Builders of machine control panels need a small two-pole circuit breaker for branch circuits. It must protect the wiring against overload and short circuit, and serve as a switch. Up is ON. If either pole trips, both must open, even with the handle held up. The front must show whether each pole's contacts are open or closed, whatever the handle says. An auxiliary device may later be driven from either side; until then the sides stay closed.

The breaker hangs on a rail among others behind a cut-out panel. It is replaced whole, never repaired. Panels stand indoors, but may be shipped in deep cold.

The maker produces plastic-cased wiring devices. Its line loads parts from one side without turning the work over, and its test bench sets one pole at a time.

| Item | Target or limit |
|---|---|
| Yearly volume | 200,000 |
| Standard | UL 489 |
| Rating | 480Y/277 V AC, 5 A, 10 kA |
| Overload | holds 5 A at 40 °C; opens within an hour at 6.75 A |
| Instant trip | between 50 and 100 A |
| Heat loss at 5 A | at most 3 W |
| Air | -40 to 40 °C |
| Rail | EN 60715, 35 x 7.5 mm |
| Width | 35 to 36 mm |
| Front through the panel | 45 mm high, for a 46 mm cut-out |
| Height overall | at most 130 mm |
| Rail face to handle, at any point of its swing | at most 90 mm |
| Mass | at most 280 g |
| Wires | 1 to 25 mm², screws tightened to 2 N m; comb bar pins 4 x 1.5 mm at 17.8 mm |
| Between terminals of opposite polarity | 25.4 mm through air, 50.8 mm over surfaces |
| Touch protection | IP20 |
| Closing force by hand | at most 30 N |
| Release from the rail | one screwdriver, at most 25 N |

The designer's answer:

## What the ratings ask of each pole

Each pole breaks 277 V, whose peak is 392 V. Overload and short circuit need separate sensors: one must tell 5 A from 6.75 A over an hour, the other must act at once above 50 A. Both must release the contacts without moving the handle.

Two poles share 35 to 36 mm, so I give each 17.6 mm. The terminal strips are 8 mm wide, which leaves 9.6 mm between neighbours. A plain end face therefore cannot give 25.4 mm through air.

## Main choices

| Question | Option | Result |
|---|---|---|
| Housing | one case for both poles | the second pole loads from the other side and cannot be set alone; rejected |
| | **two equal poles, riveted together** | each loads from one side and is set alone |
| Terminal spacing | plain end faces | 9.6 mm; rejected |
| | **fins beside each terminal** | the path goes over their edges |
| Heating the bimetal | current through the strip | about 8 mΩ x 25 A² = 0.2 W; too little heat; rejected |
| | **wound ribbon** | 48 mΩ x 25 A² = 1.2 W |
| Instant trip | flap beside a straight conductor | 65 ampere-turns at 65 A; rejected |
| | **coil of 11.5 turns** | about 750 ampere-turns at 65 A |
| Closing | spring-driven snap | another energy store and release in each pole; rejected |
| | **contacts follow the hand** | fewer parts, but a slow hand closes slowly |

## A deep base and a shallow cover

I part each pole off centre. The base is 13.9 mm deep and holds the mechanism; the cover is 3.7 mm deep. The working parts drop in from the open side. A rim on the cover overlaps the seam by 7.5 mm, which lengthens the surface path to the rail.

The case is moulded across the pole. The wire channels and fins must draw along the height, so they become separate shields that snap on. Their fins rise 16 mm above the wire mouths. Dry joints under the shields would leave only about 16 mm between neighbouring terminals, so epoxy is to fill each joint along its whole length; the model has only the snaps yet.

## Contacts that let go of a held handle

The handle turns up through 85° to ON. A wire link joins it to a pawl on the contact carrier. Link and pawl form a nearly straight toggle, propped by a latch with a 0.85 mm step. When the latch moves, the toggle folds and the carrier opens, whatever the handle does. At ON the link lies 17° or more past dead centre, so the springs hold the handle there.

The carrier turns 19° from first touch to open, which gives a 5.8 mm gap. In the closed position the contact spring (5.2 N/mm) is compressed by about 1.4 mm. Through its levers that gives 1.4 x 5.2 x 13.3 / 24.6 = 3.9 N at the contact.

A green flag on the carrier and a red one on the latch show behind a window, so they report the contacts. A slider between the poles lets either falling carrier push the other pole's latch open. The outer faces have the same slots for an auxiliary device, shut by side covers until then.

## Two ways to move one latch

**Overload.** The bimetal is 0.8 x 6 mm. I estimate 1.9 mm of free bend at 5 A and 2.7 mm at 6.75 A, with the latch going at about 2.2 mm. The strip stands on a sprung U, which a small screw spreads or lets close, so the setting moves both ways without loading plastic. In deep cold the strip bends back; its narrow finger then passes beside the contact spring.

**Short circuit.** The coil pulls a 5 mm plunger through 3.6 mm. Its spring is preloaded to 0.28 N/mm x 4.4 mm = 1.2 N. The striker hits the latch's peg, which frees the pawl and then knocks the moving contact open.

## Breaking 277 V

Twelve steel plates stand between the contact's horn and an arc runner, which makes 13 gaps. At about 30 V each, the arc needs 390 V, about the supply's peak. Once the arc reaches the runner, the current bypasses heater and braid. Gas leaves at the lower end, behind the wire mouth.

## Terminals and rail

The M5 screw stays in place and draws a steel cage forward, squeezing the wire against a serrated copper strip. The cage opens to 7.5 mm, enough for stranded 25 mm², and closes to 0.05 mm.

A fixed hook takes the rail's upper lip and a sprung clip in each pole takes the lower one. The clips press with 2 x 2.4 mm x 1.6 N/mm = 7.7 N, 2.8 times the weight at the mass limit. A bridge joins them, so one screwdriver draws both.

## Materials and processes at 200,000 a year

| Pieces | Material | Process and what it asks |
|---|---|---|
| Base, cover, handle, arc side plates | PA6-GF30 V0 | injection moulding; drafted walls |
| Shields, side covers, tie bar | PA6 V0 | injection moulding; each mould needs slides |
| Window | PC V0 | injection moulding |
| Carrier, coupler, coil tube, striker | PBT-GF30 V0 | injection moulding |
| Pawl, latch | PPS-GF40 | injection moulding; no flash on the latching faces |
| Rail clips, bridge | acetal | injection moulding |
| Terminal strips, moving and fixed contacts | copper | stamping; one thickness each |
| Coil | copper | wire winding |
| Contact tip | AgSnO2 | pressed and sintered, silver-backed for welding |
| Bimetal; heater | clad strip; FeCrAl ribbon | stamping and forming |
| Bimetal holder; link | stainless steel 304 | stamping; wire bending |
| Cage, yoke, runner, splitter plates | steel DC01 | stamping; cage case-hardened |
| Core, plunger; rivets | steel C10C; brass | cold heading |
| Arc chute cheeks | vulcanised fibre | die cutting |
| Springs | spring steel | coiling |

Bought parts are the M5 x 14 terminal screws, M2 x 6 setting screws, pivot, grooved and spring pins, glass sleeving and flexible wire for the braid. The epoxy for the shields will be bought too.

## Building one pole, then two

1. Join the magnetic and thermal groups; stake the arc plates into their cheeks.
2. Lay the base on its side. Add pivot pin, window and handle spring, then carrier, clip, arc chute and both groups.
3. Add springs, pawl, latch, handle and link; close the cover.
4. Set the pole, lay epoxy along the shield joints, clear of wire mouths, screw holes, gas vents and the setting slot, then snap on its shields. The upper one covers the setting slot.
5. Stack two poles with the coupler between them and flare four rivets.
6. Fit tie bar, side covers and clip bridge.

## Check against the brief

| Target | Verdict |
|---|---|
| 200,000 a year | processes suit it; tooling not costed |
| Loading from one side | met for what goes into a pole's case; **missed** when two are joined: rivets, a side cover and a bar pin come from the other side, so a station that reaches it without turning the work has to be worked out |
| UL 489; 480Y/277 V, 5 A, 10 kA | to be tested |
| Holds 5 A, opens at 6.75 A | to be tested; bends estimated at 1.9 and 2.7 mm against 2.2 mm |
| Instant trip, 50 to 100 A | to be tested; latch estimated to go at 75 A |
| Either pole opens both, handle held up | to be tested |
| Loss at most 3 W | 2.7 W calculated; to be tested |
| -40 to 40 °C | to be tested; the finger passes the contact spring with 0.6 mm to spare |
| Rail | met: recess 35.4 mm at its narrowest, for a rail of at most 35.3 mm |
| Width | met: 35.2 mm, within 35 to 36 mm |
| Front | met: 45 mm for the 46 mm cut-out, over the 2 mm that stand ahead of the fins |
| Height | met: 118 mm of 130 mm |
| Depth to handle | met: 62.5 + 14 + 3.7 = 80.2 mm of 90 mm, in mid-swing |
| Mass | met: about 250 g of 280 g, calculated |
| Wires and comb pins | sizes met: opening 8.4 x 7.5 mm for about 6.6 mm of strand, and poles at 17.6 mm put each 4 mm pin only 0.1 mm off centre; 2 N m to be tested, as the cage should yield at about 2.5 kN and the screw pulls about 2 kN |
| Terminal spacing | **missed**: until the epoxy is in, the shield joints leave about 16 mm, short of both 25.4 mm through air and 50.8 mm over surfaces; over the fins beside the nose, the surface path from screw to screw is 2 x (8.1 + 13.6) + 5.8 = 49 mm; inside, 5 mm to a rivet's post and 9 mm of dry joint in it leave 2 x (5 + 9) = 28 mm by way of the rivet |
| IP20 | met by size: wire mouth 8.4 x 7.5 mm, screw hole 7 mm, against a 12 mm finger |
| Closing force | estimated at 15 to 20 N; to be tested |
| Rail release | 2 x 4.8 mm x 1.6 N/mm = 15 N plus friction; to be tested |

The terminal spacing is the first thing to settle. How to close the joints between base and cover, above all round the rivets, and how to gain 2 mm of surface beside the nose have still to be worked out; the model has neither. The epoxy under the shields must be tested for gaps and at -40 °C before release. The fins are thin to leave room for the wire, and about 30 N at an edge is their limit; handling loads have still to be compared with it, and the lower shield may need ribs like the upper one's. The side covers' hooks strain by about 3% as they go in; if dry mouldings crack in trials, their barbs must be shallower. At 10 kA the heater depends on the arc reaching the runner within about 1.5 ms; if short-circuit tests show it arriving later, the runner or the ribbon must change.

design.py (build123d, millimetres) builds the pieces and their assembly, and ends with product, the parts list, where each made piece names the folder of its shop programs. Its other words: bodies: what moves as one, the first standing still; joins: how the copies of a body hold; joints: a tree, each at 0 in the pose drawn; after: joints that move first; flexible: thin and springy; stops: copies that meet at the end of a range; loops: pins that close a linkage; couples: gears, screws, belts and cables; followers: pushed along until they touch; springs: their two ends; order: each copy with the way it comes from, and how far; show: about six seconds of the product at work; stands: false if it is held, hung or bolted down; mounted: what a wall, door or bench holds; bends: pressed aside as the other moves; limbs: a latch, tab or flap that bends as part of its piece; yearly: how many are made in a year; spec: the ratings, loads, sizes and flows of such a product; tools: tool points with their payload; harnesses: wires and cables with their ends, holds and runs, cut to length. Part 1 of 2:

FILE: design.py
from math import acos, atan2, degrees

from build123d import *

# A pole is drawn with X forward from the rail's face, Y up from the rail's middle and Z across, toward its base.

# Case
POLE, HEIGHT, FRONT, NOSE, SHOULDER, END = 17.6, 118, 66, 22.5, 51.8, 41.5
SIDE, FLOOR, SEAT = POLE / 2, 7, 5.1  # outer face, inner face and pad tops, from the pole's middle
PARTING, WALL, RIB, DRAFT, PLAY = -SEAT, 1.4, 1.2, 0.5, 0.15
RAIL, LIP, HOOK, FOOT = 17.7, 1.2, 2, -4.5  # foot for the EN 60715 hat rail 35 x 7.5
HUB, BULGE = (62.5, -9.5), 8
OUTLINE = [(-5.4, END), (-5.4, 30), (-3.2, RAIL - HOOK), (-LIP - 0.5, RAIL - HOOK), (-LIP, RAIL - HOOK + 0.6), (-LIP, RAIL), (0, RAIL),
           (0, 15), (2, 15), (2, 11), (0, 11), (0, -RAIL), (FOOT, -RAIL), (FOOT, -END), (SHOULDER, -END), (SHOULDER, -NOSE),
           (FRONT, -NOSE, 0.8), (FRONT, NOSE, 0.8), (SHOULDER, NOSE), (SHOULDER, END)]
STEP = [(SHOULDER - WALL, END - WALL), (SHOULDER - WALL, NOSE - WALL), (FRONT - WALL, NOSE - WALL)]
INSIDE = [(-3.8, END - WALL), (-3.8, 30), (-2.3, RAIL + WALL), (2.1, RAIL + WALL), (2.1, 16.4), (3.4, 16.4), (3.4, 9.6), (WALL, 9.6), (WALL, -RAIL - WALL),
          (FOOT + WALL, -RAIL - WALL), (FOOT + WALL, WALL - END), *[(x, -y) for x, y in STEP], *reversed(STEP)]
RIM_BACK = [(-3.65, 30), (-2.15, 19.25), (2.25, 19.25), (2.25, 16.55), (3.55, 16.55), (3.55, 9.45), (1.55, 9.45), (1.55, -25)]
RIM_FRONT, RIM_H = [(2.55, -25), (2.55, 8.45), (4.55, 8.45), (4.55, 17.55), (3.25, 17.55), (3.25, 20.25), (-1.3, 20.25), (-2.65, 30)], 7.5
POSTS = [(7, 35), (30, 3.5), (6.5, -26)]
RIVETS, RIVET_D, RIVET_HEAD, SINK_D, SINK = [*POSTS, HUB], 2.5, 4, 4.6, 2.6
DOWEL_HOLES = [((41.5, -20.2), 3), ((60.5, -19.5), 2.6), ((-2, 30.5), 2)]  # for accessories
POST_D, SLEEVE_D, SLEEVE, HUB_D, SPIGOT_D, SPIGOT = 6.4, 4.4, 7, 4.6, 4.35, 1.6
COVER_SINK, RIVET_BORE, RIVET_FLARE, PEG_D = 1.2, 1.7, 0.4, 2
RIVET_TOP, RIVET_TAIL = POLE - SINK, COVER_SINK - POLE
RIVET_BODY = [(0, RIVET_TAIL + 1.5), (0, RIVET_TOP + 0.8), (RIVET_HEAD / 2, RIVET_TOP + 0.8), (RIVET_HEAD / 2, RIVET_TOP), (RIVET_D / 2, RIVET_TOP)]
RECESS, PORT, PORT_SIZE, PORT_HOOK = 0.9, (52.7, 16.6), (22.4, 8.2), 6.7
PORT_BARB, PORT_SEAT, PORT_RELIEF = 0.3, 7.3, 0.3
WINDOW, WINDOW_H, WINDOW_FROM = (FRONT - WALL / 2, 7.4), 2.2, -1.9
VENTS = (5.2, 8.2, 11.2)

# Shields
FIN, FIN_BACK, FIN_FRONT, FIN_GAP, FRAME, FACE, DECK = 7.5, 1.5, 64, 12.4, 48, 55, 43
BORE_D, WELL_D, CHEEK_GAP = 8, 9.6, POLE - 2 * RECESS + 0.4
FIN_RIBS, KEY_HOOK, KEY_RAMP = (12, 42), [(41, 40.5), (41, 38.5), (45.5, 38.5), (45.5, 30.5), (41, 28.5), (41, NOSE)], 2.5
SEAL_BACK = -1.2
UPPER_KEY = [(6.5, END), (12.5, END, 5.5), (12.5, 34.5), (35, 34.5), (35, 40.5), *KEY_HOOK]
LOWER_KEY = [(10, END), (13.5, 37.5), (14, 34.5), (35, 34.5), (35, 36), (38, 36), (38, 40.5), *KEY_HOOK]

# Terminals
TERMINAL, ACCESS_D, SCREW_D, SCREW_PITCH, SCREW_L = 33.5, 7, 5, 0.8, 14
STRIP_W, TONGUE_W, TONGUE_T, TONGUE, TONGUE_END, OPENING = 10, 8, 1.2, 30, 41, 7.5
SERRATION, SERRATIONS = (0.8, 6), (-2.7, 0, 2.7)
POCKET, CAGE_T, CAGE_W, CAGE_H, CAGE_R, APRON_W, APRON_L = 9.9, 1.5, 12, 8.4, 0.75, 7, 7.6
CAGE_TRAVEL = OPENING - 0.05
SCREW_TIP, CAGE_FLOOR = TONGUE + TONGUE_T / 2, TONGUE - TONGUE_T / 2 - OPENING
CAGE_LAP, CAGE_HALF = OPENING + TONGUE_T + 0.6 + CAGE_T / 2, (CAGE_W - CAGE_T) / 2
CAGE_PATH = [(CAGE_LAP, -4), (CAGE_LAP, CAGE_HALF), (-CAGE_T / 2, CAGE_HALF), (-CAGE_T / 2, -CAGE_HALF),
             (CAGE_LAP + CAGE_T + 0.05, -CAGE_HALF), (CAGE_LAP + CAGE_T + 0.05, 5)]
CAGE_TOP, APRON_AT = CAGE_PATH[-1][0] + CAGE_T / 2, (CAGE_H + CAGE_T) / 2 + CAGE_R
APRON_PATH = [(-CAGE_T / 2, 0), (-CAGE_T / 2, APRON_AT), (-APRON_L, APRON_AT)]

# Magnetic trip: the pull across the gap beats the spring's preload at about 13 times the rated current
AXIS, YOKE_T, YOKE_TOP, YOKE_BOTTOM, YOKE_BACK = 41, 1.2, 1, -17.4, 48.8
TUBE_D, TUBE_BORE, CORE_SPIGOT, CORE_FLANGE, CORE_FACE, CORE_BORE = 7.2, 5.5, 4, 0.8, -2.5, 1.8
CORE_HEAD, CORE_STAKE = 4.8, 0.4
AIR_GAP, PLUNGER_D, PLUNGER_L, CUP_D, CUP, TUBE_FLOOR = 3.6, 5, 16, 2.8, 6.5, 1
PLUNGER_TOP, STRIKER_D, STRIKER_L, STRIKER_HEAD = CORE_FACE - AIR_GAP, 1.6, 17, 1.5
COIL_WIRE, COIL_R, COIL_PITCH, COIL_TURNS, COIL_FROM, LEAD_R, LEAD_END = 1.3, 4.35, 1.4, 11.5, -16.2, 2, 2.5

# Contacts and arc chute
HORN_T, HORN_W, HORN_FRONT, HORN_BACK, HORN_TOP, TIP = 1, 6, 33.7, 26.3, 7.2, (3.4, 1, 4)
HORN_PATH = [(HORN_FRONT, -3), (HORN_FRONT, HORN_TOP), (HORN_BACK, HORN_TOP), (HORN_BACK, -19)]
YOKE_TAB = HORN_FRONT + (HORN_T + YOKE_T) / 2
YOKE_PATH = [(YOKE_TAB, 6), (YOKE_TAB, YOKE_TOP + YOKE_T / 2), (YOKE_BACK, YOKE_TOP + YOKE_T / 2),
             (YOKE_BACK, YOKE_BOTTOM - YOKE_T / 2), (35, YOKE_BOTTOM - YOKE_T / 2)]
YOKE_HOLES = [(1, CORE_SPIGOT + 0.1), (3, TUBE_D + 0.2)]  # leg, diameter
TONGUE_PATH = [(TONGUE, -TONGUE_END), (TONGUE, -13.5)]
LEADS = (AXIS - SCREW_TIP - COIL_WIRE / 2, AXIS - HORN_FRONT - (HORN_T + COIL_WIRE) / 2)
CHUTE, PLATES, PLATE_PITCH, PLATE_T, PLATE_L, TAB = (14.65, -11), 12, 1.8, 0.8, 16, (-2, 5)
CHEEK_T, CHEEK_L, CHEEK_SLOT, TAB_HEAD, TAB_STAKE = 0.8, 22.2, TAB[1] + 0.1, 5.8, 0.4
PLATE_HALF = FLOOR - 0.2 - TAB_STAKE - CHEEK_T
LINER, LINER_PEGS = [(3.3, -2.9), (26, -2.9), (26, 16), (17, 16), (3.3, 4)], [(9, 1), (21, 8)]

# Thermal trip: a ribbon wound on the strip carries the current and heats it
# The strip stands on a sprung U, which the screw spreads or lets close, so the setting goes both ways and loads no plastic
BIMETAL_T, BIMETAL_W, BIMETAL_Y, BIMETAL_Z, BIMETAL_FOOT, BIMETAL_ROOT, BIMETAL_TIP, BIMETAL_BEND = 0.8, 6, 20.4, 1, 3.6, 7, 40.6, 5
FINGER_FROM, FINGER_W, FINGER_DROP = 37.8, 1.6, 3
BIMETAL_PATH = [(BIMETAL_FOOT, BIMETAL_Y), (BIMETAL_TIP, BIMETAL_Y), (BIMETAL_TIP, BIMETAL_Y - FINGER_DROP)]
RIBBON_W, RIBBON_T, HEATER_FROM, HEATER_RISE, HEATER_TURNS, SLEEVING_T, SLEEVING_L = 4.1, 0.5, 9.6, 0.25, 3, 0.35, 21.6
BRACKET_LEG, ADJUSTER, ADJUSTER_D, ADJUSTER_L, PILOT_D = 26.15, 1.2, 2, 6, 1.6
BRACKET_PATH = [(TONGUE, TONGUE_END), (TONGUE, BRACKET_LEG), (BIMETAL_FOOT, BRACKET_LEG)]
HOLDER_T, HOLDER_PRELOAD, COLLAR, RUNNER_T = 0.6, 1.5, 0.6, 0.8
HOLDER_LOW, HOLDER_HIGH, HOLDER_WEB = BIMETAL_Y + (BIMETAL_T + HOLDER_T) / 2, BRACKET_LEG - (TONGUE_T + HOLDER_T) / 2, BIMETAL_ROOT + 1.5 * HOLDER_T
HOLDER_PATH = [(-1.4, HOLDER_HIGH), (HOLDER_WEB, HOLDER_HIGH), (HOLDER_WEB, HOLDER_LOW), (-0.6, HOLDER_LOW)]
RUNNER_Y, RUNNER_TOP = BIMETAL_Y - (BIMETAL_T + RUNNER_T) / 2, 17.4
RUNNER_PATH = [(BIMETAL_FOOT, RUNNER_Y), (BIMETAL_ROOT + 0.4, RUNNER_Y), (9, RUNNER_TOP), (29.4, RUNNER_TOP), (3.1, 0), (3.1, -22)]
TURN_X, TURN_Y, HEATER_FOOT = BIMETAL_W / 2 + 1.5 * RIBBON_T, (BIMETAL_T + RIBBON_T) / 2 + SLEEVING_T, RUNNER_TOP + (RUNNER_T + RIBBON_T) / 2 - BIMETAL_Y
TURNS = [(TURN_X, TURN_Y), (-TURN_X, TURN_Y), (-TURN_X, -TURN_Y), (TURN_X, -TURN_Y)] * HEATER_TURNS
HEATER_PATH = [(-1, HEATER_FOOT), (TURN_X, HEATER_FOOT), *TURNS, TURNS[0], (-BIMETAL_W / 2, TURN_Y)]
TONGUE_PILOT, BRACKET_PILOT, HOLDER_PILOT = (0, (TONGUE, -22)), (1, (23, BRACKET_LEG)), (0, (5, HOLDER_HIGH))  # leg, place

# Mechanism, drawn about its pivot with the contacts just touching
# At ON the link holds the carrier 6.5 degrees past that; play takes 2.6, and the rest gives 1.3 mm of overtravel
PIVOT, PIVOT_D, BORE, OPEN = (49, 12), 2, 2.1, 19
CARRIER_Z, LATCH_Z, CONTACT_T = (0.9, 3.9), (-4.9, -2.2), 1.5
# At ON the link's line passes 1.3 mm from the pawl's pin, so the latch bears under a fifth of the link's force
PAWL_PIN, PAWL_PIN_L, LINK_PIN = (10.3, 3), 8, (9.2, -0.4)
HEAT_PEG, LATCH_KNEE, STRIKE_PEG, LATCH_ARM, STRIKE_ARM, LATCH_HUB = (-9.8, 11.3), (-11.5, 3), (-8, -4.8), 1.6, 2.4, 5.4
CATCH_ANGLE, CATCH_DEPTH, PAWL_RIM, PAWL_HUB, NOSE_TOP, TAKE_UP = -25, 0.85, 7.5, 2, -3, -3
WEB_X, LATCH_SEAT, FLAG_R, FLAG_T, OFF_FLAG, ON_FLAG = -2, (-3.95, 0.8), 15.2, 1.1, (-6, 9), (-32, -7.5)
PRESS_X, PRESS_Y, PRESS_W, RETURN_SEAT, RETURN_R = -7.7, (-0.2, 6.3), 3.6, (1.3, -9), 1.7
# The contact hangs on a peg beside the pivot, so the overtravel wipes it across the tip
CONTACT_PEG, CONTACT_BORE, CONTACT_EDGE = (5.6, 4.5), 1.8, -2.3
CONTACT = [(-21, -3.3, 0.8), (-17.2, -3.3, 0.8), (-15.8, CONTACT_EDGE, 0.8), (-2.2, CONTACT_EDGE, 0.8), (-2.2, 2.1, 2), (8, 2.1, 2.35), (8, 6.9, 2.35),
           (3.6, 6.9, 2.2), (2.9, 3.9, 0.8), (-4.4, 3.9, 3), (-4.4, PRESS_Y[0], 0.8), (PRESS_X + 0.75, PRESS_Y[0]), (PRESS_X + 0.75, 1.7, 0.5),
           (PRESS_X - 0.75, 1.7, 0.5), (PRESS_X - 0.75, PRESS_Y[0]), (-17, PRESS_Y[0], 2), (-21, -0.8, 0.8)]
CRANK, CRANK_ANGLE, LINK_D, LINK_Z, LINK_R, LINK_LEG, LINK_KINK = 5.6, 77, 1.4, -6.2, 1.4, 3.1, 1.8
COUPLER_D, COUPLER_AT, COUPLER_FACE, COUPLER_SLACK, COUPLER_TRAVEL = 2.2, 6.6, 8.2, 0.2, (-3.4, 0.5)
TWIST_WIRE, TWIST_R, TWIST_PITCH, TWIST_TURNS, TWIST_Z, TWIST_LEG, TWIST_PRELOAD = 0.4, 4.1, 0.43, 3.2, 5.3, 6.8, 100
PARK_ANGLE, PARK_Z = 44, 3.9
SPRINGS = {  # wire, outside, active coils, free length, fitted length
    "Opening spring": (0.55, 4, 11, 17.3, FRONT - WALL - 0.05 - PIVOT[0] - RETURN_SEAT[0] - RETURN_R),
    "Contact spring": (0.5, 3.6, 4, 7.2, PRESS_Y[1] - PRESS_Y[0]),
    "Latch spring": (0.18, 2.2, 8, 7.9, PRESS_Y[1] - LATCH_SEAT[1]),
    "Plunger spring": (0.25, 2.4, 14, 13, AIR_GAP + CUP - STRIKER_HEAD),
    "Clip spring": (0.4, 3, 9, 12, 9.6)}

# Handle and tie bar, drawn with the lever along X
OFF, SWING, DEAD_CENTRE, DRUM, HANDLE_W, LEVER_T, BLADE_T = -40, 85, 68, 7.7, 9.8, 4.8, 3.2
BAR_L, BAR_FROM, BAR_AT, BAR_R, BAR_NECK, GRIP_L, GRIP_R, BAR_PIN, BAR_PIN_L = 34, 9.3, 14, 3.1, 5.4, 14, 3.7, 1.5, 8
BAR_END, BAR_SOCKET, LUG, RESET_SWING, CORING_R, CORING_W = 1.2, 6.4, 2.3, 6, 5.1, 2.2

# Rail clips, and the bridge that draws both back at once
CLIP_W, CLIP_BACK, CLIP_REACH, CLIP_TRAVEL, CLIP_WEDGE, CLIP_SPRING_X = 13.6, -3, 1.8, 2.4, 0.4, 0.5
CLIP_LUG = -END + WALL + SPRINGS["Clip spring"][4]
CLIP_STOP = CLIP_LUG + 1.5
TAIL_W, TAIL_END, BRIDGE_Y, BRIDGE_H, BRIDGE_T, BRIDGE_KEY = 9, -52.4, -44.8, 5.6, 1.5, (5, 1.8)


def turned(point, angle):
    return Vector(point).rotate(Axis.Z, angle)


def heading(vector):
    return degrees(atan2(vector.Y, vector.X))


def crank_pin(swing):
    return Vector(HUB) + turned((CRANK, 0), CRANK_ANGLE + OFF + swing)


def on_carrier(point):
    return Vector(PIVOT) + turned(point, -OPEN)


LINK = on_carrier(LINK_PIN) - crank_pin(0)
PAWL_EYE = Vector(LINK_PIN) - Vector(PAWL_PIN)
CATCH = turned(PAWL_PIN, -CATCH_ANGLE) - Vector(0, PAWL_RIM)  # the throat of the latch's step, along its arm
COUPLER_PIN = on_carrier((WEB_X + COUPLER_D / 2, COUPLER_AT))


def pawl_swing(swing):
    """How far the freed pawl turns, with the carrier on its stop and the handle at this swing."""
    reach = crank_pin(swing) - on_carrier(PAWL_PIN)
    corner = degrees(acos((reach.length ** 2 + PAWL_EYE.length ** 2 - LINK.length ** 2) / (2 * reach.length * PAWL_EYE.length)))
    return int(10 * (heading(reach) - corner - heading(PAWL_EYE) + OPEN)) / 10


def outline(points):
    """A face from corners (x, y) or (x, y, radius)."""
    with BuildSketch() as sketch:
        with BuildLine():
            Polyline(*[p[:2] for p in points], close=True)
        make_face()
        for x, y, radius in (p for p in points if len(p) == 3):
            fillet(sketch.vertices().sort_by_distance((x, y, 0))[0], radius)
    return sketch.face()


def box(x0, y0, x1, y1):
    return Pos((x0 + x1) / 2, (y0 + y1) / 2) * Face.make_rect(abs(x1 - x0), abs(y1 - y0))


def disc(centre, d):
    return Pos(*centre) * Face(Wire.make_circle(d / 2))


def prism(faces, z0, z1, taper=0, mode=Mode.ADD):
    """Extrudes faces of the XY plane from z0 to z1 in the part being built; a taper narrows them toward z1."""
    start = Plane((0, 0, z0), z_dir=(0, 0, z1 - z0))
    solids = [Solid.extrude(Pos(0, 0, z0) * face.face(), (0, 0, z1 - z0)) for face in (faces if isinstance(faces, list) else [faces])]
    add([s.draft(s.faces() - s.faces().filter_by(Plane.XY), start, taper) if taper else s for s in solids], mode=mode)


def pocket(faces, z0, z1, taper=0):
    prism(faces, z0, z1, taper, Mode.SUBTRACT)


def strip(path, thickness, width=STRIP_W, radius=None):
    """Strip bent along a centre line."""
    with BuildPart() as part:
        with BuildSketch():
            with BuildLine():
                FilletPolyline(*path, radius=(radius or thickness) + thickness / 2) if len(path) > 2 else Line(*path)
            trace(line_width=thickness)
        extrude(amount=width / 2, both=True)
    return part.part


def revolved(profile):
    with BuildPart() as part:
        with BuildSketch(Plane.XZ):
            add(outline(profile))
        revolve(axis=Axis.Z)
    return part.part


def wire(path, d):
    with BuildPart() as part:
        with BuildSketch(Plane(path @ 0, z_dir=path % 0)):
            Circle(d / 2)
        sweep(path=path)
    return part.part


def case_outline(corners, inset=0):
    """The corners, with the bulge round the handle blended into the front."""
    with BuildSketch() as sketch:
        add([outline(corners), disc(HUB, 2 * (BULGE - inset))])
        fillet([v for v in sketch.vertices() if abs(v.X - FRONT + inset) < 0.01 and abs(v.Y - HUB[1]) < BULGE], 4 + inset)
    return sketch.face()


def case_body(side):
    """The outside of the base (side 1) or the cover (side -1)."""
    face = side * SIDE
    with BuildPart() as part:
        prism(case_outline(OUTLINE), PARTING, face, DRAFT)
        # Recesses for the shields' cheeks and the side cover
        for key, up in ((UPPER_KEY, 1), (LOWER_KEY, -1)):
            corners = [*key, (FACE, NOSE), (FACE, FRAME), (key[0][0], FRAME)]
            pocket(outline([(x, up * y, *r) for x, y, *r in corners]), face, face - side * RECESS)
            with BuildSketch(Plane.YZ.offset(KEY_HOOK[1][0])):  # ramp that lifts the cheek over the key
                add(outline([(up * KEY_HOOK[1][1], face), (up * KEY_HOOK[1][1], face - side * RECESS), (up * (KEY_HOOK[1][1] - KEY_RAMP), face)]))
            extrude(amount=KEY_HOOK[2][0] - KEY_HOOK[1][0], dir=(1, 0, 0), mode=Mode.SUBTRACT)
        pocket(Pos(*PORT) * Face.make_rect(PORT_SIZE[0] + 2 * PLAY, PORT_SIZE[1] + 2 * PLAY), face, face - side * RECESS)
        # Counterbores and accessory holes
        pocket([disc(at, SINK_D) for at in RIVETS] + [disc(*hole) for hole in DOWEL_HOLES], face, SIDE - SINK if side > 0 else COVER_SINK - SIDE)
        pocket(disc((HUB[0] + 6, HUB[1]), 1.4), face, face - side * RECESS)
    return part.part


def case_half(side):
    """Base or cover."""
    floor, seat, face = side * FLOOR, side * SEAT, side * SIDE
    near, far, back, apron = TERMINAL - POCKET / 2, TERMINAL + CAGE_H / 2, CAGE_FLOOR - CAGE_T, CAGE_FLOOR - APRON_L - 0.4
    spring_y, yoke_x, tube_end, rim = PIVOT[1] + RETURN_SEAT[1], YOKE_BACK + YOKE_T / 2 + 0.25, PLUNGER_TOP - PLUNGER_L - TUBE_FLOOR - 0.05, END - 0.5
    chute_back, chute_front, chute_end = CHUTE[0] - CHEEK_L / 2 - 0.1, CHUTE[0] + CHEEK_L / 2 + 0.1, CHUTE[1] - PLATE_L / 2 - 0.1
    under, over = BRACKET_LEG - TONGUE_T / 2 + 0.05, BRACKET_LEG + TONGUE_T / 2 - 0.05
    terminal = [(back - RIB, near - RIB, SHOULDER - 0.5, near), (back - RIB, near - RIB, back, far), (apron - RIB, far - RIB, back, far),
                (apron - RIB, far - RIB, apron, rim), (SCREW_TIP + SCREW_L + 3.8, near - RIB, SHOULDER - 0.5, rim)]
    walls = [*[box(x0, up * y0, x1, up * y1) for x0, y0, x1, y1 in terminal for up in (1, -1)],  # round each cage, its apron and its screw's head
             box(HORN_BACK + 0.6, -near + 0.5, HORN_BACK + 0.6 + RIB, 2.5),  # between arc chute and coil
             box(yoke_x, tube_end - RIB, yoke_x + RIB, -2), box(AXIS - 3, tube_end - RIB, SHOULDER - 0.5, tube_end),  # round the yoke
             box(44.6, YOKE_TOP + YOKE_T + 0.3, PIVOT[0] + RETURN_SEAT[0] - RETURN_R, 4.7),  # holds the yoke and stops the opening carrier
             box(apron - RIB, over, apron, far), box(25.6, over, 28, near - 0.5), box(10.8, under - RIB, 28, under),  # grip the bracket
             box(chute_back + 0.4, CLIP_STOP, chute_back + 0.4 + RIB, chute_end),  # holds the runner's end and the chute
             outline([(-1, -RAIL - 0.5), (-1, CLIP_STOP), (2.3, CLIP_STOP), (2.3, -rim), (3.5, -rim),
                      (3.5, CLIP_STOP), (5, CLIP_STOP), (5, CLIP_STOP + RIB), (0.2, CLIP_STOP + RIB), (0.2, -RAIL - 0.5)]),  # clip chamber
             *[box(FRONT - 2.5, spring_y + way * 2.15, FRONT - 0.5, spring_y + way * 3.15) for way in (1, -1)]]  # seat the opening spring
    pads = [disc(HUB, SINK_D + 2), *[disc(at, d + 2) for at, d in DOWEL_HOLES],
            *[box(back - 0.5, up * y0, SHOULDER - 0.5, up * y1) for y0, y1 in ((near - 0.5, far - CAGE_H - PLAY), (far + PLAY, rim)) for up in (1, -1)],
            box(YOKE_BACK - 1, -12, yoke_x + 0.5, -10), box(YOKE_BACK - 1, -4, yoke_x + 0.5, -2.5), box(22, chute_end - RIB, HORN_BACK + 1, chute_end),
            box(1, -RAIL, chute_back, -4), box(chute_front, chute_end, HORN_BACK + 1, -4), outline([(-6, 30), (-6, 0), (0, 0), (0, -25), *RIM_FRONT])]
    with BuildPart() as part:
        add(case_body(side))
        with BuildPart(mode=Mode.SUBTRACT):
            prism(case_outline(INSIDE, WALL), PARTING, floor, DRAFT)
            pocket(pads, floor, seat)
            pocket([box(back - 0.5, up * TERMINAL - RIB / 2, SHOULDER - 0.5, up * TERMINAL + RIB / 2) for up in (1, -1)], floor, side * (CAGE_W / 2 + PLAY))
            pocket([*walls, *[disc(at, POST_D) for at in POSTS], disc(HUB, HUB_D)], floor, PARTING, DRAFT)
        prism([disc(at, PEG_D - 0.1) for at in LINER_PEGS], floor, seat)
        prism(disc(PIVOT, 4.4), floor, seat, DRAFT)
        prism(box(FRONT - 2.5, spring_y - 1, FRONT - WALL + side * 0.2, spring_y + 1), floor, sum(CARRIER_Z) / 2 + side * 2.2, DRAFT)
        pocket(disc(PIVOT, BORE), seat, floor + side * PLAY)
        # The cover's sleeves run deep into the base's posts, so that about 9 mm of joint lie between live metal and a rivet
        if side > 0:
            pocket([disc(at, SLEEVE_D + PLAY) for at in POSTS], PARTING, PARTING + SLEEVE + PLAY, DRAFT)
            prism(disc(HUB, SPIGOT_D), PARTING, PARTING - SPIGOT + 0.1)
        else:
            prism([disc(at, SLEEVE_D) for at in POSTS], PARTING, PARTING + SLEEVE, DRAFT)
            pocket(disc(HUB, SPIGOT_D + PLAY), PARTING, PARTING - SPIGOT)
        pocket([disc(at, RIVET_D + 0.4) for at in RIVETS], SIDE, -SIDE, DRAFT)
        # Port for the trip coupler, and holes for the side cover's hooks
        with BuildSketch(Plane.XY.offset(floor)):
            with Locations(COUPLER_PIN + (sum(COUPLER_TRAVEL) / 2, 0)):
                SlotCenterToCenter(COUPLER_TRAVEL[1] - COUPLER_TRAVEL[0], COUPLER_D + 0.4)
            with Locations(PORT), GridLocations(2 * PORT_HOOK - 1.2, 0, 2, 1):
                Rectangle(1.3, 2.6)
        extrude(amount=face - floor, mode=Mode.SUBTRACT)
        # Window seat and the rail clip's way out
        with Locations(WINDOW):
            add(make_window(0.08), mode=Mode.SUBTRACT)
        pocket(box(FOOT + WALL - 0.1, -RAIL - CLIP_TRAVEL - 0.6, -LIP + CLIP_WEDGE + 0.15, -RAIL + 1), PARTING, floor, DRAFT)
    return part.part


def make_base():
    with BuildPart() as part:
        add(case_half(1))
        # Handle slot
        pocket(box(FRONT - 2, HUB[1] - DRUM - 0.3, FRONT + BULGE, HUB[1] + DRUM + 0.3) - disc(HUB, SINK_D + 1.5), PARTING, SEAT, DRAFT)
        # Stops for the handle's lug, OFF with swing to spare for the reset
        on, off, park = [Pos(*HUB) * Rot(0, 0, angle) for angle in (OFF + SWING, OFF - RESET_SWING, PARK_ANGLE)]
        prism([on * box(-DRUM - LUG, -1.2, -DRUM - 0.5, -7.7), off * box(-DRUM - LUG, 1.2, -DRUM - 0.5, 4.2), box(58.4, -0.6, FRONT - 1, 0.7)],
              FLOOR, CARRIER_Z[0], DRAFT)
        # The handle spring is wound up between its seat and a parking post, from which the handle picks up its tang
        prism([on * box(-DRUM - 1, -6, -4.5, -TWIST_R - TWIST_WIRE / 2), park * box(CORING_R - 0.6, -0.6, DRUM - 0.5, 0.6)], FLOOR, SEAT)
        prism(park * box(CORING_R - 0.6, -0.6, CORING_R + 0.7, 0.6), SEAT, PARK_Z)
        # Wire mouths, with a ledge under each tongue, slots for the tongues, gas vents, the clip's tail and the key slot for calibration
        for up in (1, -1):
            for front, top in ((TONGUE - 2, 4.2), (TONGUE, 2.8)):
                pocket(box(CAGE_FLOOR, up * (END - 2), front, up * (END + 1)), PARTING, top, DRAFT)
            pocket(box(TONGUE - TONGUE_T / 2 - 0.2, up * 27, SCREW_TIP + 0.2, up * (END + 1)), PARTING, TONGUE_W / 2 + PLAY, DRAFT)
        pocket([box(x - 1, -END - 1, x + 1, -END + 2) for x in VENTS], PARTING, SEAT, DRAFT)
        pocket(box(FOOT + WALL - 0.1, -END - 1, -LIP + 0.2, -END + 2), PARTING, 4.8, DRAFT)
        pocket(box(ADJUSTER - 1.2, END - 2, ADJUSTER + 1.2, END + 1), PARTING, 1.2, DRAFT)
        # Screwdriver holes, smaller than the screw heads and too deep for a finger
        with BuildSketch(Plane.YZ.offset(SHOULDER)):
            with GridLocations(2 * TERMINAL, 0, 2, 1):
                Circle(ACCESS_D / 2)
        extrude(amount=-4, mode=Mode.SUBTRACT)
    return part.part


def make_cover():
    with BuildPart() as part:
        add(case_half(-1))
        prism(outline(RIM_BACK + RIM_FRONT), PARTING, PARTING + RIM_H, DRAFT)  # overlaps the seam, for creepage to the rail
        # Ribs that keep the tongues in their slots
        near, far = TERMINAL - POCKET / 2, TERMINAL + POCKET / 2
        prism([box(TONGUE - TONGUE_T / 2, up * y0, SCREW_TIP, up * y1) for up in (1, -1) for y0, y1 in ((near - RIB + 0.1, near - 0.1), (far, TONGUE_END))],
              PARTING, -TONGUE_W / 2 - PLAY)
    return part.part


def shield(key):
    top, room = HEIGHT / 2, END + PLAY
    with BuildPart() as part:
        prism(outline([(FIN_BACK, NOSE + PLAY), (FIN_FRONT, NOSE + PLAY), (FIN_FRONT, top, 14), (FIN_BACK, top, 8)]), -FIN, FIN)
        prism(box(FIN_BACK, NOSE + PLAY, FACE - 0.5, FRAME), -SIDE, SIDE)
        for side in (1, -1):  # creepage grooves
            pocket(box(FIN_BACK + 1.2, DECK - 0.3, FACE - 1.7, FRAME - 1), side * SIDE, side * FIN)
        # Channel between the fins, behind and before the face plate
        for x0, x1, bottom in ((0, FIN_FRONT + 1, FRAME), (0, FACE - 3, DECK), (FACE - 0.2, FIN_FRONT + 1, NOSE)):
            with BuildSketch(Plane.XZ.offset(-top)):
                add(box(x0, -FIN_GAP / 2, x1, FIN_GAP / 2))
            extrude(amount=top - bottom, taper=DRAFT, mode=Mode.SUBTRACT)
        # Room for the case; the cheeks beside it snap over the case's key
        with BuildSketch(Plane.ZX.offset(NOSE)):
            add(box(-CHEEK_GAP / 2, 0, CHEEK_GAP / 2, SHOULDER + 0.3))
        extrude(amount=room - NOSE, taper=DRAFT, mode=Mode.SUBTRACT)
        with BuildSketch():
            add(outline([(0, END), *key[1 if len(key[1]) == 3 else 0:], (0, NOSE)]))
            offset(amount=PLAY, kind=Kind.INTERSECTION)
        extrude(amount=SIDE, both=True, mode=Mode.SUBTRACT)
        # Wire mouth, which also takes a comb pin 4 x 1.5
        with BuildSketch(Plane.XZ.offset(-DECK)):
            add(box(CAGE_FLOOR, -4.2, CAGE_FLOOR + OPENING, 4.2))
        extrude(amount=2, mode=Mode.SUBTRACT)
        # Slots in the face plate's edge, and the stepped screwdriver hole
        with BuildSketch(Plane.XZ.offset(-FRAME)):
            with Locations((FACE - 1.6, 0)), GridLocations(0, 5.6, 1, 2):
                Rectangle(1.2, 4.6)
        extrude(amount=3, mode=Mode.SUBTRACT)
        with Locations(Plane.YZ.offset(FACE + 0.2) * Pos(TERMINAL, 0)):
            CounterBoreHole(BORE_D / 2, WELL_D / 2, 1.7, depth=4)
    return part.part


def make_upper_shield():
    with BuildPart() as part:
        add(shield(UPPER_KEY))
        with BuildSketch(Plane.ZX.offset(END + PLAY)):  # tapered ribs on the fins
            with Locations(*[(side * (FIN_GAP / 2 + 0.05), x) for x in FIN_RIBS for side in (1, -1)]):
                Rectangle(2.2, 2.2)
        extrude(amount=15.5, taper=3.3)
        prism(box(SEAL_BACK, END + PLAY, FIN_BACK, DECK), -SEAT - 0.9, SEAT + 0.9)  # seals the calibration slot
    return part.part


def make_lower_shield():
    with BuildPart() as part:
        add(shield(LOWER_KEY))
        pocket(box(35.6, 34, 38, 41), -SIDE, SIDE)  # slot in each cheek
        with BuildSketch(Plane.XZ.offset(-DECK)):  # clears the gas vents
            add(box(0, -SEAT - 0.9, VENTS[-1] + 2, SEAT + 0.9))
        extrude(amount=2, mode=Mode.SUBTRACT)
    return part.part


def make_side_cover():
    with BuildPart() as part:
        with BuildSketch():
            RectangleRounded(*PORT_SIZE, 0.3)
            SlotOverall(3.4, 1.2, mode=Mode.SUBTRACT)
            with Locations((9.7, 2.6)):
                Circle(0.6, mode=Mode.SUBTRACT)
        extrude(amount=RECESS)
        # The ends are relieved underneath, which leaves the plate room to bow in its recess
        pocket([box(side * PORT_SEAT, -PORT_SIZE[1], side * PORT_SIZE[0], PORT_SIZE[1]) for side in (1, -1)], 0, PORT_RELIEF)
        with BuildSketch(Plane.XZ):  # hooks, which go in as the plate bows
            with Locations((PORT_HOOK, 0)):
                Polygon((0, 0), (-0.8, 0), (-0.8, -2.2), (-0.2, -2.2), (PORT_BARB, -1.2), (PORT_BARB, -0.95), (0, -0.95), align=None)
            mirror(about=Plane.YZ)
        extrude(amount=1.2, both=True)
    return part.part


def make_window(play=0):
    x, y = WALL / 2 + 2 * play, WINDOW_H / 2 + play
    with BuildPart() as part:
        prism(box(-x, -y, x, y), WINDOW_FROM + play, -SIDE)
        # V edges, held in grooves of the case
        prism(outline([(-x, -y), (0, -y - 0.4), (x, -y), (x, y), (0, y + 0.4), (-x, y)]), WINDOW_FROM + play, -FLOOR + 0.2 - play)
    return part.part


def make_rivet():
    end = RIVET_TAIL - RIVET_FLARE
    return revolved([*RIVET_BODY, (RIVET_D / 2, RIVET_TAIL), (RIVET_HEAD / 2, RIVET_TAIL), (RIVET_HEAD / 2, end),
                     (RIVET_BORE / 2, end), (RIVET_BORE / 2, RIVET_BODY[0][1])])


def make_handle():
    half, crank = HANDLE_W / 2, turned((CRANK, 0), CRANK_ANGLE)
    with BuildSketch() as profile:
        Circle(DRUM)
        add([box(0, -LEVER_T / 2, BAR_FROM, LEVER_T / 2), box(-DRUM - LUG, -1.2, 0, 1.2)])
        SlotCenterPoint((BAR_AT / 2, 0), (BAR_AT, 0), BLADE_T)
    with BuildSketch() as coring:
        with BuildLine(mode=Mode.PRIVATE):
            arc = CenterArc((0, 0), CORING_R, CRANK_ANGLE + 36, 276)
        SlotArc(arc, CORING_W)
    with BuildPart() as part:
        for side in (1, -1):
            prism(profile.face(), 0, side * half, DRAFT)
            pocket(coring.face(), side * half, side * (half - 3))
        pocket(disc((0, 0), 2 * CORING_R + CORING_W) - disc((0, 0), 2 * CORING_R - CORING_W), half, PARK_Z - 0.3)  # passes the spring's parking post
        with BuildSketch():
            Circle(HUB_D / 2 + 0.05)
            with PolarLocations(DRUM + 0.25, 3, 26, 30):  # grip grooves
                Circle(0.55)
            add([disc(crank, LINK_D + 0.1), disc((BAR_AT, 0), BAR_PIN)])
        extrude(amount=half, both=True, mode=Mode.SUBTRACT)
    return part.part


def make_tie_bar():
    blade_end = (POLE + HANDLE_W) / 2
    with BuildPart() as part:
        with BuildSketch():
            add(disc((BAR_AT, 0), 2 * BAR_R))
            add(outline([(BAR_FROM, -BAR_NECK / 2), (BAR_AT, -BAR_NECK / 2 - 0.1), (BAR_AT, BAR_NECK / 2 + 0.1), (BAR_FROM, BAR_NECK / 2)]))
        extrude(amount=BAR_L / 2, both=True)
        # Raised grip in the middle
        with BuildPart():
            with BuildSketch():
                with BuildLine():
                    Polyline((BAR_AT, GRIP_R), (BAR_FROM, BAR_NECK / 2 + 0.2), (BAR_FROM, -BAR_NECK / 2 - 0.2), (BAR_AT, -GRIP_R))
                    CenterArc((BAR_AT, 0), GRIP_R, -90, 180)
                make_face()
            extrude(amount=GRIP_L / 2, both=True)
        # Sockets for the handles, open ends, and two slots through the grip
        for length, width, pitch, depth in ((HANDLE_W + 0.3, BLADE_T + 0.2, POLE, BAR_SOCKET), (2 * BAR_END, BLADE_T, BAR_L, BAR_SOCKET), (2.3, 2.4, 3.3, 9)):
            with BuildSketch(Plane.YZ.offset(BAR_FROM)):
                with GridLocations(0, pitch, 1, 2):
                    Rectangle(width, length)
            extrude(amount=depth, taper=DRAFT, mode=Mode.SUBTRACT)
        for side in (1, -1):
            pocket(disc((BAR_AT, 0), BAR_PIN), side * blade_end, side * BAR_L / 2)
    return part.part


def sector(angles, inner=0):
    """A slice about the pivot, out to the flags behind the window."""
    with BuildSketch() as sketch:
        Circle(FLAG_R)
        Polygon((0, 0), *[turned((20, 0), angle) for angle in angles], align=None, mode=Mode.INTERSECT)
        if inner:
            Circle(inner, mode=Mode.SUBTRACT)
    return sketch.face()


def make_carrier():
    (low, high), seat_x, top = CARRIER_Z, LATCH_SEAT[0], PRESS_Y[1]
    seat = Rot(0, 0, OPEN) * Pos(*RETURN_SEAT)
    saddle = outline([(seat_x - 1.9, top - 0.6), (seat_x - 1.15, top - 0.6), (seat_x - 1.15, top), (seat_x + 1.15, top), (seat_x + 1.15, top - 0.6),
                      (WEB_X, top - 0.6), (WEB_X, COUPLER_FACE), (seat_x - 1.9, COUPLER_FACE)])
    lug = outline([(PRESS_X - 1.6, top), (seat_x - 1.9, top), (seat_x - 1.9, COUPLER_FACE), (PRESS_X - 1.6, top + 1)])
    contact_stop, pawl_stop = (-4.6, CONTACT_EDGE - 1), Vector(PAWL_PIN) + turned((PAWL_HUB + 1, -3.5), CATCH_ANGLE - TAKE_UP)
    plate = [sector(OFF_FLAG), saddle, box(seat_x - 1.9, contact_stop[1], WEB_X, top), seat * box(-RETURN_R, 0, RETURN_R, 8),
             outline([(-4.6, -4.3), (3, -4.3), tuple(pawl_stop)[:2], PAWL_PIN, CONTACT_PEG, (2, 3.4), (-4.6, 3.4)]),
             disc(contact_stop, 2.4), disc(pawl_stop, 2.4), disc(CONTACT_PEG, 3.4)]
    flag = sector(OFF_FLAG, FLAG_R - FLAG_T)
    with BuildPart() as part:
        prism(plate, low, high)
        prism(disc((0, 0), 3.8), -low, SEAT - 0.1)
        prism(disc(PAWL_PIN, 4.4), high, LATCH_Z[1] + 0.1)
        prism(seat * disc((0, 0), 2 * RETURN_R), low - 0.6, high + 0.6)  # the opening spring rocks on this, round a pip
        prism(seat * disc(turned((RETURN_R + 0.25, 0), -15), 1.4), low + 0.9, high - 0.9)
        prism(lug, PRESS_W / 2, -PRESS_W / 2)  # bears the contact spring, and passes the bimetal's finger
        prism(saddle, low, LATCH_Z[0])  # seats the latch spring and drives the coupler
        prism(flag, low, -FLOOR + 0.4, DRAFT)  # fills the window while the contacts are open
        prism(disc(pawl_stop, 2), low, LATCH_Z[0], DRAFT)
        prism(disc(contact_stop, 2), low, -low)
        prism(disc(CONTACT_PEG, CONTACT_BORE - 0.1), low, LATCH_Z[1] + 0.3)
        Hole(BORE / 2)
        pocket(disc(PAWL_PIN, PIVOT_D), LATCH_Z[0], LATCH_Z[0] + PAWL_PIN_L)
    return part.part


def make_pawl():
    """Pawl and link form a toggle that is nearly straight; the latch props the pawl's nose, and the toggle folds when it lets go."""
    with BuildPart() as part:
        with BuildSketch(Plane.XY.offset(LATCH_Z[0])):
            Polygon((-PAWL_HUB, 0), (-1.6, -4.3), (0, -5.8), (0, -8), (1.3, -8), (PAWL_HUB, -5.2), (PAWL_HUB, 0), rotation=CATCH_ANGLE - TAKE_UP, align=None)
            Circle(PAWL_RIM, mode=Mode.INTERSECT)
            Circle(PAWL_HUB)
        extrude(amount=LATCH_Z[1] - LATCH_Z[0])
        Hole(BORE / 2)
        pocket(disc((0, 0), 2 * PAWL_RIM + 1) - disc((0, 0), 10.6), NOSE_TOP, LATCH_Z[1])  # the nose passes under the latch's coupler arm
        pocket(disc(PAWL_EYE, LINK_D + 0.1), LATCH_Z[0], LINK_Z + LINK_LEG + 0.1)  # blind, to insulate the link from the contact
    return part.part


def make_latch():
    low, high = LATCH_Z
    x, y, (seat_x, seat_y), back = CATCH.X, CATCH.Y, LATCH_SEAT, WEB_X + COUPLER_D + COUPLER_SLACK
    hub, flag = [disc((0, 0), LATCH_HUB), box(seat_x - 1.2, -2, 0, seat_y)], sector(ON_FLAG, FLAG_R - FLAG_T)
    with BuildPart() as part:
        with BuildSketch(Plane.XY.offset(low)):
            # The throat rests on the pawl's nose, so the step alone sets the overlap; the load points at the pivot
            Polygon((0, -2.4), (x + 1.8, y - 1.8), (FLAG_R - 0.5, y - 1.2), (FLAG_R - 0.5, y), (x, y), (x, y + CATCH_DEPTH), (0, y + CATCH_DEPTH),
                    rotation=CATCH_ANGLE, align=None)
            add(flag)  # fills the window while the contacts are closed; it rests on the carrier's flag while the pawl is away
            # Arms for the striker and for the bimetal, which lifts its peg without a pull rod
            for start, end, width in (((0, 0), STRIKE_PEG, STRIKE_ARM), (STRIKE_PEG, LATCH_KNEE, STRIKE_ARM), (LATCH_KNEE, HEAT_PEG, LATCH_ARM)):
                SlotCenterPoint((Vector(start) + Vector(end)) / 2, end, width)
        extrude(amount=high - low)
        prism(hub, low, -CARRIER_Z[0] - 0.1)  # keeps the contact on its peg
        prism(outline([(back, 0), (back + 1.7, 0), (back + 1.2, COUPLER_FACE), (back, COUPLER_FACE)]), NOSE_TOP + 0.2, -CARRIER_Z[0] - 0.1)  # for the coupler
        prism(box(seat_x - 0.55, 0, seat_x + 0.55, seat_y + 1.2), low + 0.8, high - 0.8)  # pip for the latch spring
        prism(disc(HEAT_PEG, LATCH_ARM), high, BIMETAL_Z + BIMETAL_W / 2, DRAFT)
        prism(disc(STRIKE_PEG, STRIKE_ARM), high, CONTACT_T / 2)  # the struck peg goes on to knock the contact open
        Hole(BORE / 2)
    return part.part


def make_trip_coupler():
    """A slider in the recesses between the poles. Either carrier pushes it as it falls, and it pushes the other pole's latch open.
    Its plate covers the slots and hook holes of both walls in every position."""
    half, reach = RECESS - 0.1, PORT_SIZE[0] / 2 + PLAY
    with BuildPart() as part:
        prism(Pos(*PORT) * box(-reach - COUPLER_TRAVEL[0], -PORT_SIZE[1] / 2, reach - COUPLER_TRAVEL[1], PORT_SIZE[1] / 2), -half, half)
        for side in (1, -1):
            prism(disc(COUPLER_PIN, COUPLER_D), side * half, side * (SIDE - LATCH_Z[0] - 0.5), DRAFT)
    return part.part


def link_path():
    """Kinked to pass behind the front wall."""
    with BuildLine() as path:
        FilletPolyline((0, 0, LINK_LEG), (0, 0, 0), (LINK.length / 2, LINK_KINK, 0), (LINK.length, 0, 0), (LINK.length, 0, LINK_LEG), radius=LINK_R)
    return path.wire()


def make_link():
    return wire(link_path(), LINK_D)


def handle_spring_path():
    with BuildLine() as path:
        coil = Helix(TWIST_PITCH, TWIST_PITCH * TWIST_TURNS, TWIST_R, lefthand=True)
        knee = coil @ 0 + (0, 3, 0)
        FilletPolyline(knee - (0, 0, 3), knee, coil @ 0, radius=0.6)
        Line(coil @ 1, coil @ 1 + turned((0, -TWIST_LEG), -360 * TWIST_TURNS))
    return path.wire()


def make_handle_spring():
    return wire(handle_spring_path(), TWIST_WIRE)


def make_spring(name):
    thick, outside, _, _, fitted = SPRINGS[name]
    with BuildPart() as part:
        prism(disc((0, 0), outside) - disc((0, 0), outside - 2 * thick), 0, fitted)
    return part.part


def make_moving_contact():
    with BuildPart() as part:
        prism(outline(CONTACT), -CONTACT_T / 2, CONTACT_T / 2)
        with Locations(CONTACT_PEG):
            Hole(CONTACT_BORE / 2)
    return part.part


def make_fixed_contact():
    return strip(HORN_PATH, HORN_T, HORN_W)


def make_contact_tip():
    with BuildPart() as part:
        Box(*TIP)
        fillet(part.edges().filter_by(Axis.Y), 0.4)
    return part.part


def make_yoke():
    with BuildPart() as part:
        add(strip(YOKE_PATH, YOKE_T))
        for leg, d in YOKE_HOLES:
            with Locations(Plane.ZX.offset(YOKE_PATH[leg][1]) * Pos(0, AXIS)):
                Hole(d / 2, YOKE_T)
    return part.part


def coil_path():
    with BuildLine() as path:
        turns = Helix(COIL_PITCH, COIL_PITCH * COIL_TURNS, COIL_R)
        for end, way, lead in zip((0, 1), (-1, 1), LEADS):
            knee = turns @ end - (0, lead, 0)
            FilletPolyline(turns @ end, knee, (way * LEAD_END, knee.Y, knee.Z), radius=LEAD_R)
    return path.wire()


def make_coil():
    return wire(coil_path(), COIL_WIRE)


def make_coil_tube():
    mouth, floor = YOKE_TOP - CORE_FLANGE, PLUNGER_TOP - PLUNGER_L
    with BuildPart() as part:
        prism(disc((0, 0), TUBE_D), floor - TUBE_FLOOR, mouth)
        pocket(disc((0, 0), TUBE_BORE), mouth, floor, DRAFT)
    return part.part


CORE = [(CORE_BORE / 2, CORE_FACE), (TUBE_BORE / 2, CORE_FACE), (TUBE_BORE / 2, YOKE_TOP - CORE_FLANGE), (3.5, YOKE_TOP - CORE_FLANGE), (3.5, YOKE_TOP),
        (CORE_SPIGOT / 2, YOKE_TOP)]
PLUNGER = [(0, -PLUNGER_L), (PLUNGER_D / 2 - 0.3, -PLUNGER_L), (PLUNGER_D / 2, 0.3 - PLUNGER_L), (PLUNGER_D / 2, 0), (CUP_D / 2, 0), (CUP_D / 2, -CUP), (0, -CUP)]


def make_core():
    # Staked over the yoke; the knurl that bites into the tube is drawn plain
    top = YOKE_TOP + YOKE_T
    return revolved([*CORE, (CORE_SPIGOT / 2, top), (CORE_HEAD / 2, top), (CORE_HEAD / 2, top + CORE_STAKE), (CORE_BORE / 2, top + CORE_STAKE)])


def make_plunger():
    return revolved(PLUNGER)


def make_striker():
    with BuildPart() as part:
        prism(disc((0, 0), CUP_D - 0.15), 0, STRIKER_HEAD)
        prism(disc((0, 0), STRIKER_D), 0, STRIKER_L)
    return part.part


def pilot_hole(path, leg, place):
    along = Vector(path[leg + 1]) - Vector(path[leg])
    with Locations(Plane(place, z_dir=along.cross(Vector(0, 0, 1)))):
        add(Pos(0, 0, -1) * Solid.make_cylinder(PILOT_D / 2, 2), mode=Mode.SUBTRACT)


def terminal_strip(path, pilot, up):
    """Grooves across the clamping face bite the wire."""
    with BuildPart() as part:
        add(strip(path, TONGUE_T, TONGUE_W))
        pilot_hole(path, *pilot)
        with BuildSketch(Plane.YZ.offset(TONGUE - TONGUE_T / 2)):
            with Locations(*[(up * TERMINAL + y, 0) for y in SERRATIONS]):
                Rectangle(*SERRATION)
        extrude(amount=0.2, mode=Mode.SUBTRACT)
    return part.part


def make_tongue():
    return terminal_strip(TONGUE_PATH, TONGUE_PILOT, -1)


def make_bracket():
    return terminal_strip(BRACKET_PATH, BRACKET_PILOT, 1)


def make_bimetal_holder():
    with BuildPart() as part:
        add(strip(HOLDER_PATH, HOLDER_T))
        pilot_hole(HOLDER_PATH, *HOLDER_PILOT)
        with Locations(Plane.ZX.offset(HOLDER_HIGH + HOLDER_T / 2) * Pos(0, ADJUSTER)):
            Cylinder((ADJUSTER_D + HOLDER_T) / 2, COLLAR, align=(Align.CENTER, Align.CENTER, Align.MIN))
            Hole(ADJUSTER_D / 2, 2 * HOLDER_T)
    return part.part


def make_bimetal():
    """It ends in a finger, which passes beside the contact spring and its lug when cold bends the strip back.
    The finger is turned down, so that the latch's peg cannot get under a strip that is still hot from a trip."""
    edge = BIMETAL_W / 2 - FINGER_W
    with BuildPart() as part:
        add(strip(BIMETAL_PATH, BIMETAL_T, BIMETAL_W))
        with BuildSketch(Plane.XZ.offset(-BIMETAL_Y)):
            add(outline([(FINGER_FROM, -BIMETAL_W), (BIMETAL_TIP + 1, -BIMETAL_W), (BIMETAL_TIP + 1, edge), (FINGER_FROM, edge, BIMETAL_T / 2)]))
        extrude(amount=FINGER_DROP, both=True, mode=Mode.SUBTRACT)
    return part.part


def make_heater():
    """Resistance ribbon, wound flat about Z; its foot is welded to the arc runner, and its last turn takes the braid."""
    z, middles = RIBBON_W / 2, [HEATER_PATH[0], *[(Vector(a) + Vector(b)) / 2 for a, b in zip(HEATER_PATH[1:-2], HEATER_PATH[2:-1])], HEATER_PATH[-1]]
    with BuildPart() as part:
        for points in zip(middles, HEATER_PATH[1:], middles[1:]):
            with BuildLine(mode=Mode.PRIVATE) as corner:
                FilletPolyline(*points, radius=1.5 * RIBBON_T)
            for edge in corner.wire().order_edges():
                add(Solid.make_loft([Plane(edge @ t + (0, 0, z + t * edge.length * HEATER_RISE), (0, 0, 1), edge % t) * Wire.make_rect(RIBBON_W, RIBBON_T)
                                     for t in (0, 0.25, 0.5, 0.75, 1)]))
                z += edge.length * HEATER_RISE
    return part.part


def make_heater_sleeve():
    with BuildPart() as part:
        with BuildSketch():
            RectangleRounded(BIMETAL_W + 2 * SLEEVING_T, BIMETAL_T + 2 * SLEEVING_T, SLEEVING_T)
            Rectangle(BIMETAL_W, BIMETAL_T, mode=Mode.SUBTRACT)
        extrude(amount=SLEEVING_L)
    return part.part


def make_arc_runner():
    return strip(RUNNER_PATH, RUNNER_T)


def make_cage():
    with BuildPart() as part:
        add(strip(CAGE_PATH, CAGE_T, CAGE_H, CAGE_R))
        add(strip(APRON_PATH, CAGE_T, APRON_W, CAGE_R), rotation=(90, 0, 0))  # the apron shuts the mouth behind the rising floor
        with Locations(Plane.YZ.offset(CAGE_TOP)):  # tapped through both layers of the lap, which the screw so locks
            Hole(SCREW_D / 2, 3 * CAGE_T)
    return part.part


def plate_corners(tab):
    """The V-notched blank, with tabs of this length."""
    low, high = TAB[0] - TAB[1] / 2, TAB[0] + TAB[1] / 2
    side = [(PLATE_HALF, -PLATE_L / 2, 0.5), (PLATE_HALF, low), (PLATE_HALF + tab, low, 0.3), (PLATE_HALF + tab, high, 0.3), (PLATE_HALF, high),
            (PLATE_HALF, PLATE_L / 2, 0.5), (4, PLATE_L / 2, 0.5)]
    return [*side, (0, -1, 0.8), *[(-x, *rest) for x, *rest in reversed(side)]]


def make_splitter_plate():
    with BuildPart() as part:
        prism(outline(plate_corners(CHEEK_T + TAB_STAKE)), -PLATE_T / 2, PLATE_T / 2)
        with Locations((0, TAB[0])), GridLocations(2 * (PLATE_HALF + CHEEK_T) + TAB_STAKE, 0, 2, 1):  # staked over the cheeks
            Box(TAB_STAKE, TAB_HEAD, PLATE_T)
    return part.part


def make_chute_cheek():
    with BuildPart() as part:
        with BuildSketch():
            Rectangle(CHEEK_L, PLATE_L)
            with Locations((0, TAB[0])), GridLocations(PLATE_PITCH, 0, PLATES, 1):
                Rectangle(PLATE_T, CHEEK_SLOT, mode=Mode.SUBTRACT)
        extrude(amount=CHEEK_T)
    return part.part

def make_arc_side_plate():
    with BuildPart() as part:
        prism(outline([(*corner, 1) for corner in LINER]), 0, FLOOR - SEAT)
        with Locations(*LINER_PEGS):
            Hole(PEG_D / 2)
    return part.part


def make_rail_clip():
    """Drawn with its length along Y and Z toward the front."""
    tip, shoulder, half, tail = -RAIL + CLIP_REACH, -END + WALL + CLIP_TRAVEL, CLIP_W / 2, TAIL_W / 2
    with BuildPart() as part:
        with BuildSketch(Plane.XY.offset(CLIP_BACK)):
            add([box(-half, shoulder, half, tip), outline([(-tail, TAIL_END, 1.5), (tail, TAIL_END, 1.5), (tail, shoulder), (-tail, shoulder)])])
            add(box(-3, TAIL_END + 2, 3, TAIL_END + 4), mode=Mode.SUBTRACT)  # for a screwdriver, clear of the shield's face plate
            with Locations((0, BRIDGE_Y)):
                Rectangle(*BRIDGE_KEY, mode=Mode.SUBTRACT)
        extrude(amount=-LIP - CLIP_BACK)
        with BuildSketch(Plane.YZ):  # lead-in for the rail's lip, over the whole reach
            Polygon((-RAIL, CLIP_BACK), (tip, CLIP_BACK), (tip, -LIP - 0.3), align=None)
        extrude(amount=half, both=True, mode=Mode.SUBTRACT)
        with BuildSketch(Plane.YZ):  # wedge, which pinches the rail's lip before the clip reaches its stop
            Polygon((-RAIL - 0.3, -LIP), (tip - 0.2, -LIP), (-RAIL, CLIP_WEDGE - LIP), (-RAIL - 0.3, CLIP_WEDGE - LIP), align=None)
        extrude(amount=half, both=True)
        with BuildSketch(Plane.XY.offset(-LIP)):  # lug, with cheeks that keep the spring in line
            add(box(-2.9, CLIP_LUG - 5, 2.9, CLIP_STOP))
            add(box(-1.7, CLIP_LUG - 5, 1.7, CLIP_LUG), mode=Mode.SUBTRACT)
        extrude(amount=3)
    return part.part


def make_clip_bridge():
    with BuildPart() as part:
        with BuildSketch():
            RectangleRounded(POLE + TAIL_W, BRIDGE_H, 1)
        extrude(amount=BRIDGE_T)
        with BuildSketch():
            with GridLocations(POLE, 0, 2, 1):
                Rectangle(*BRIDGE_KEY)
        extrude(amount=CLIP_BACK + LIP)
    return part.part
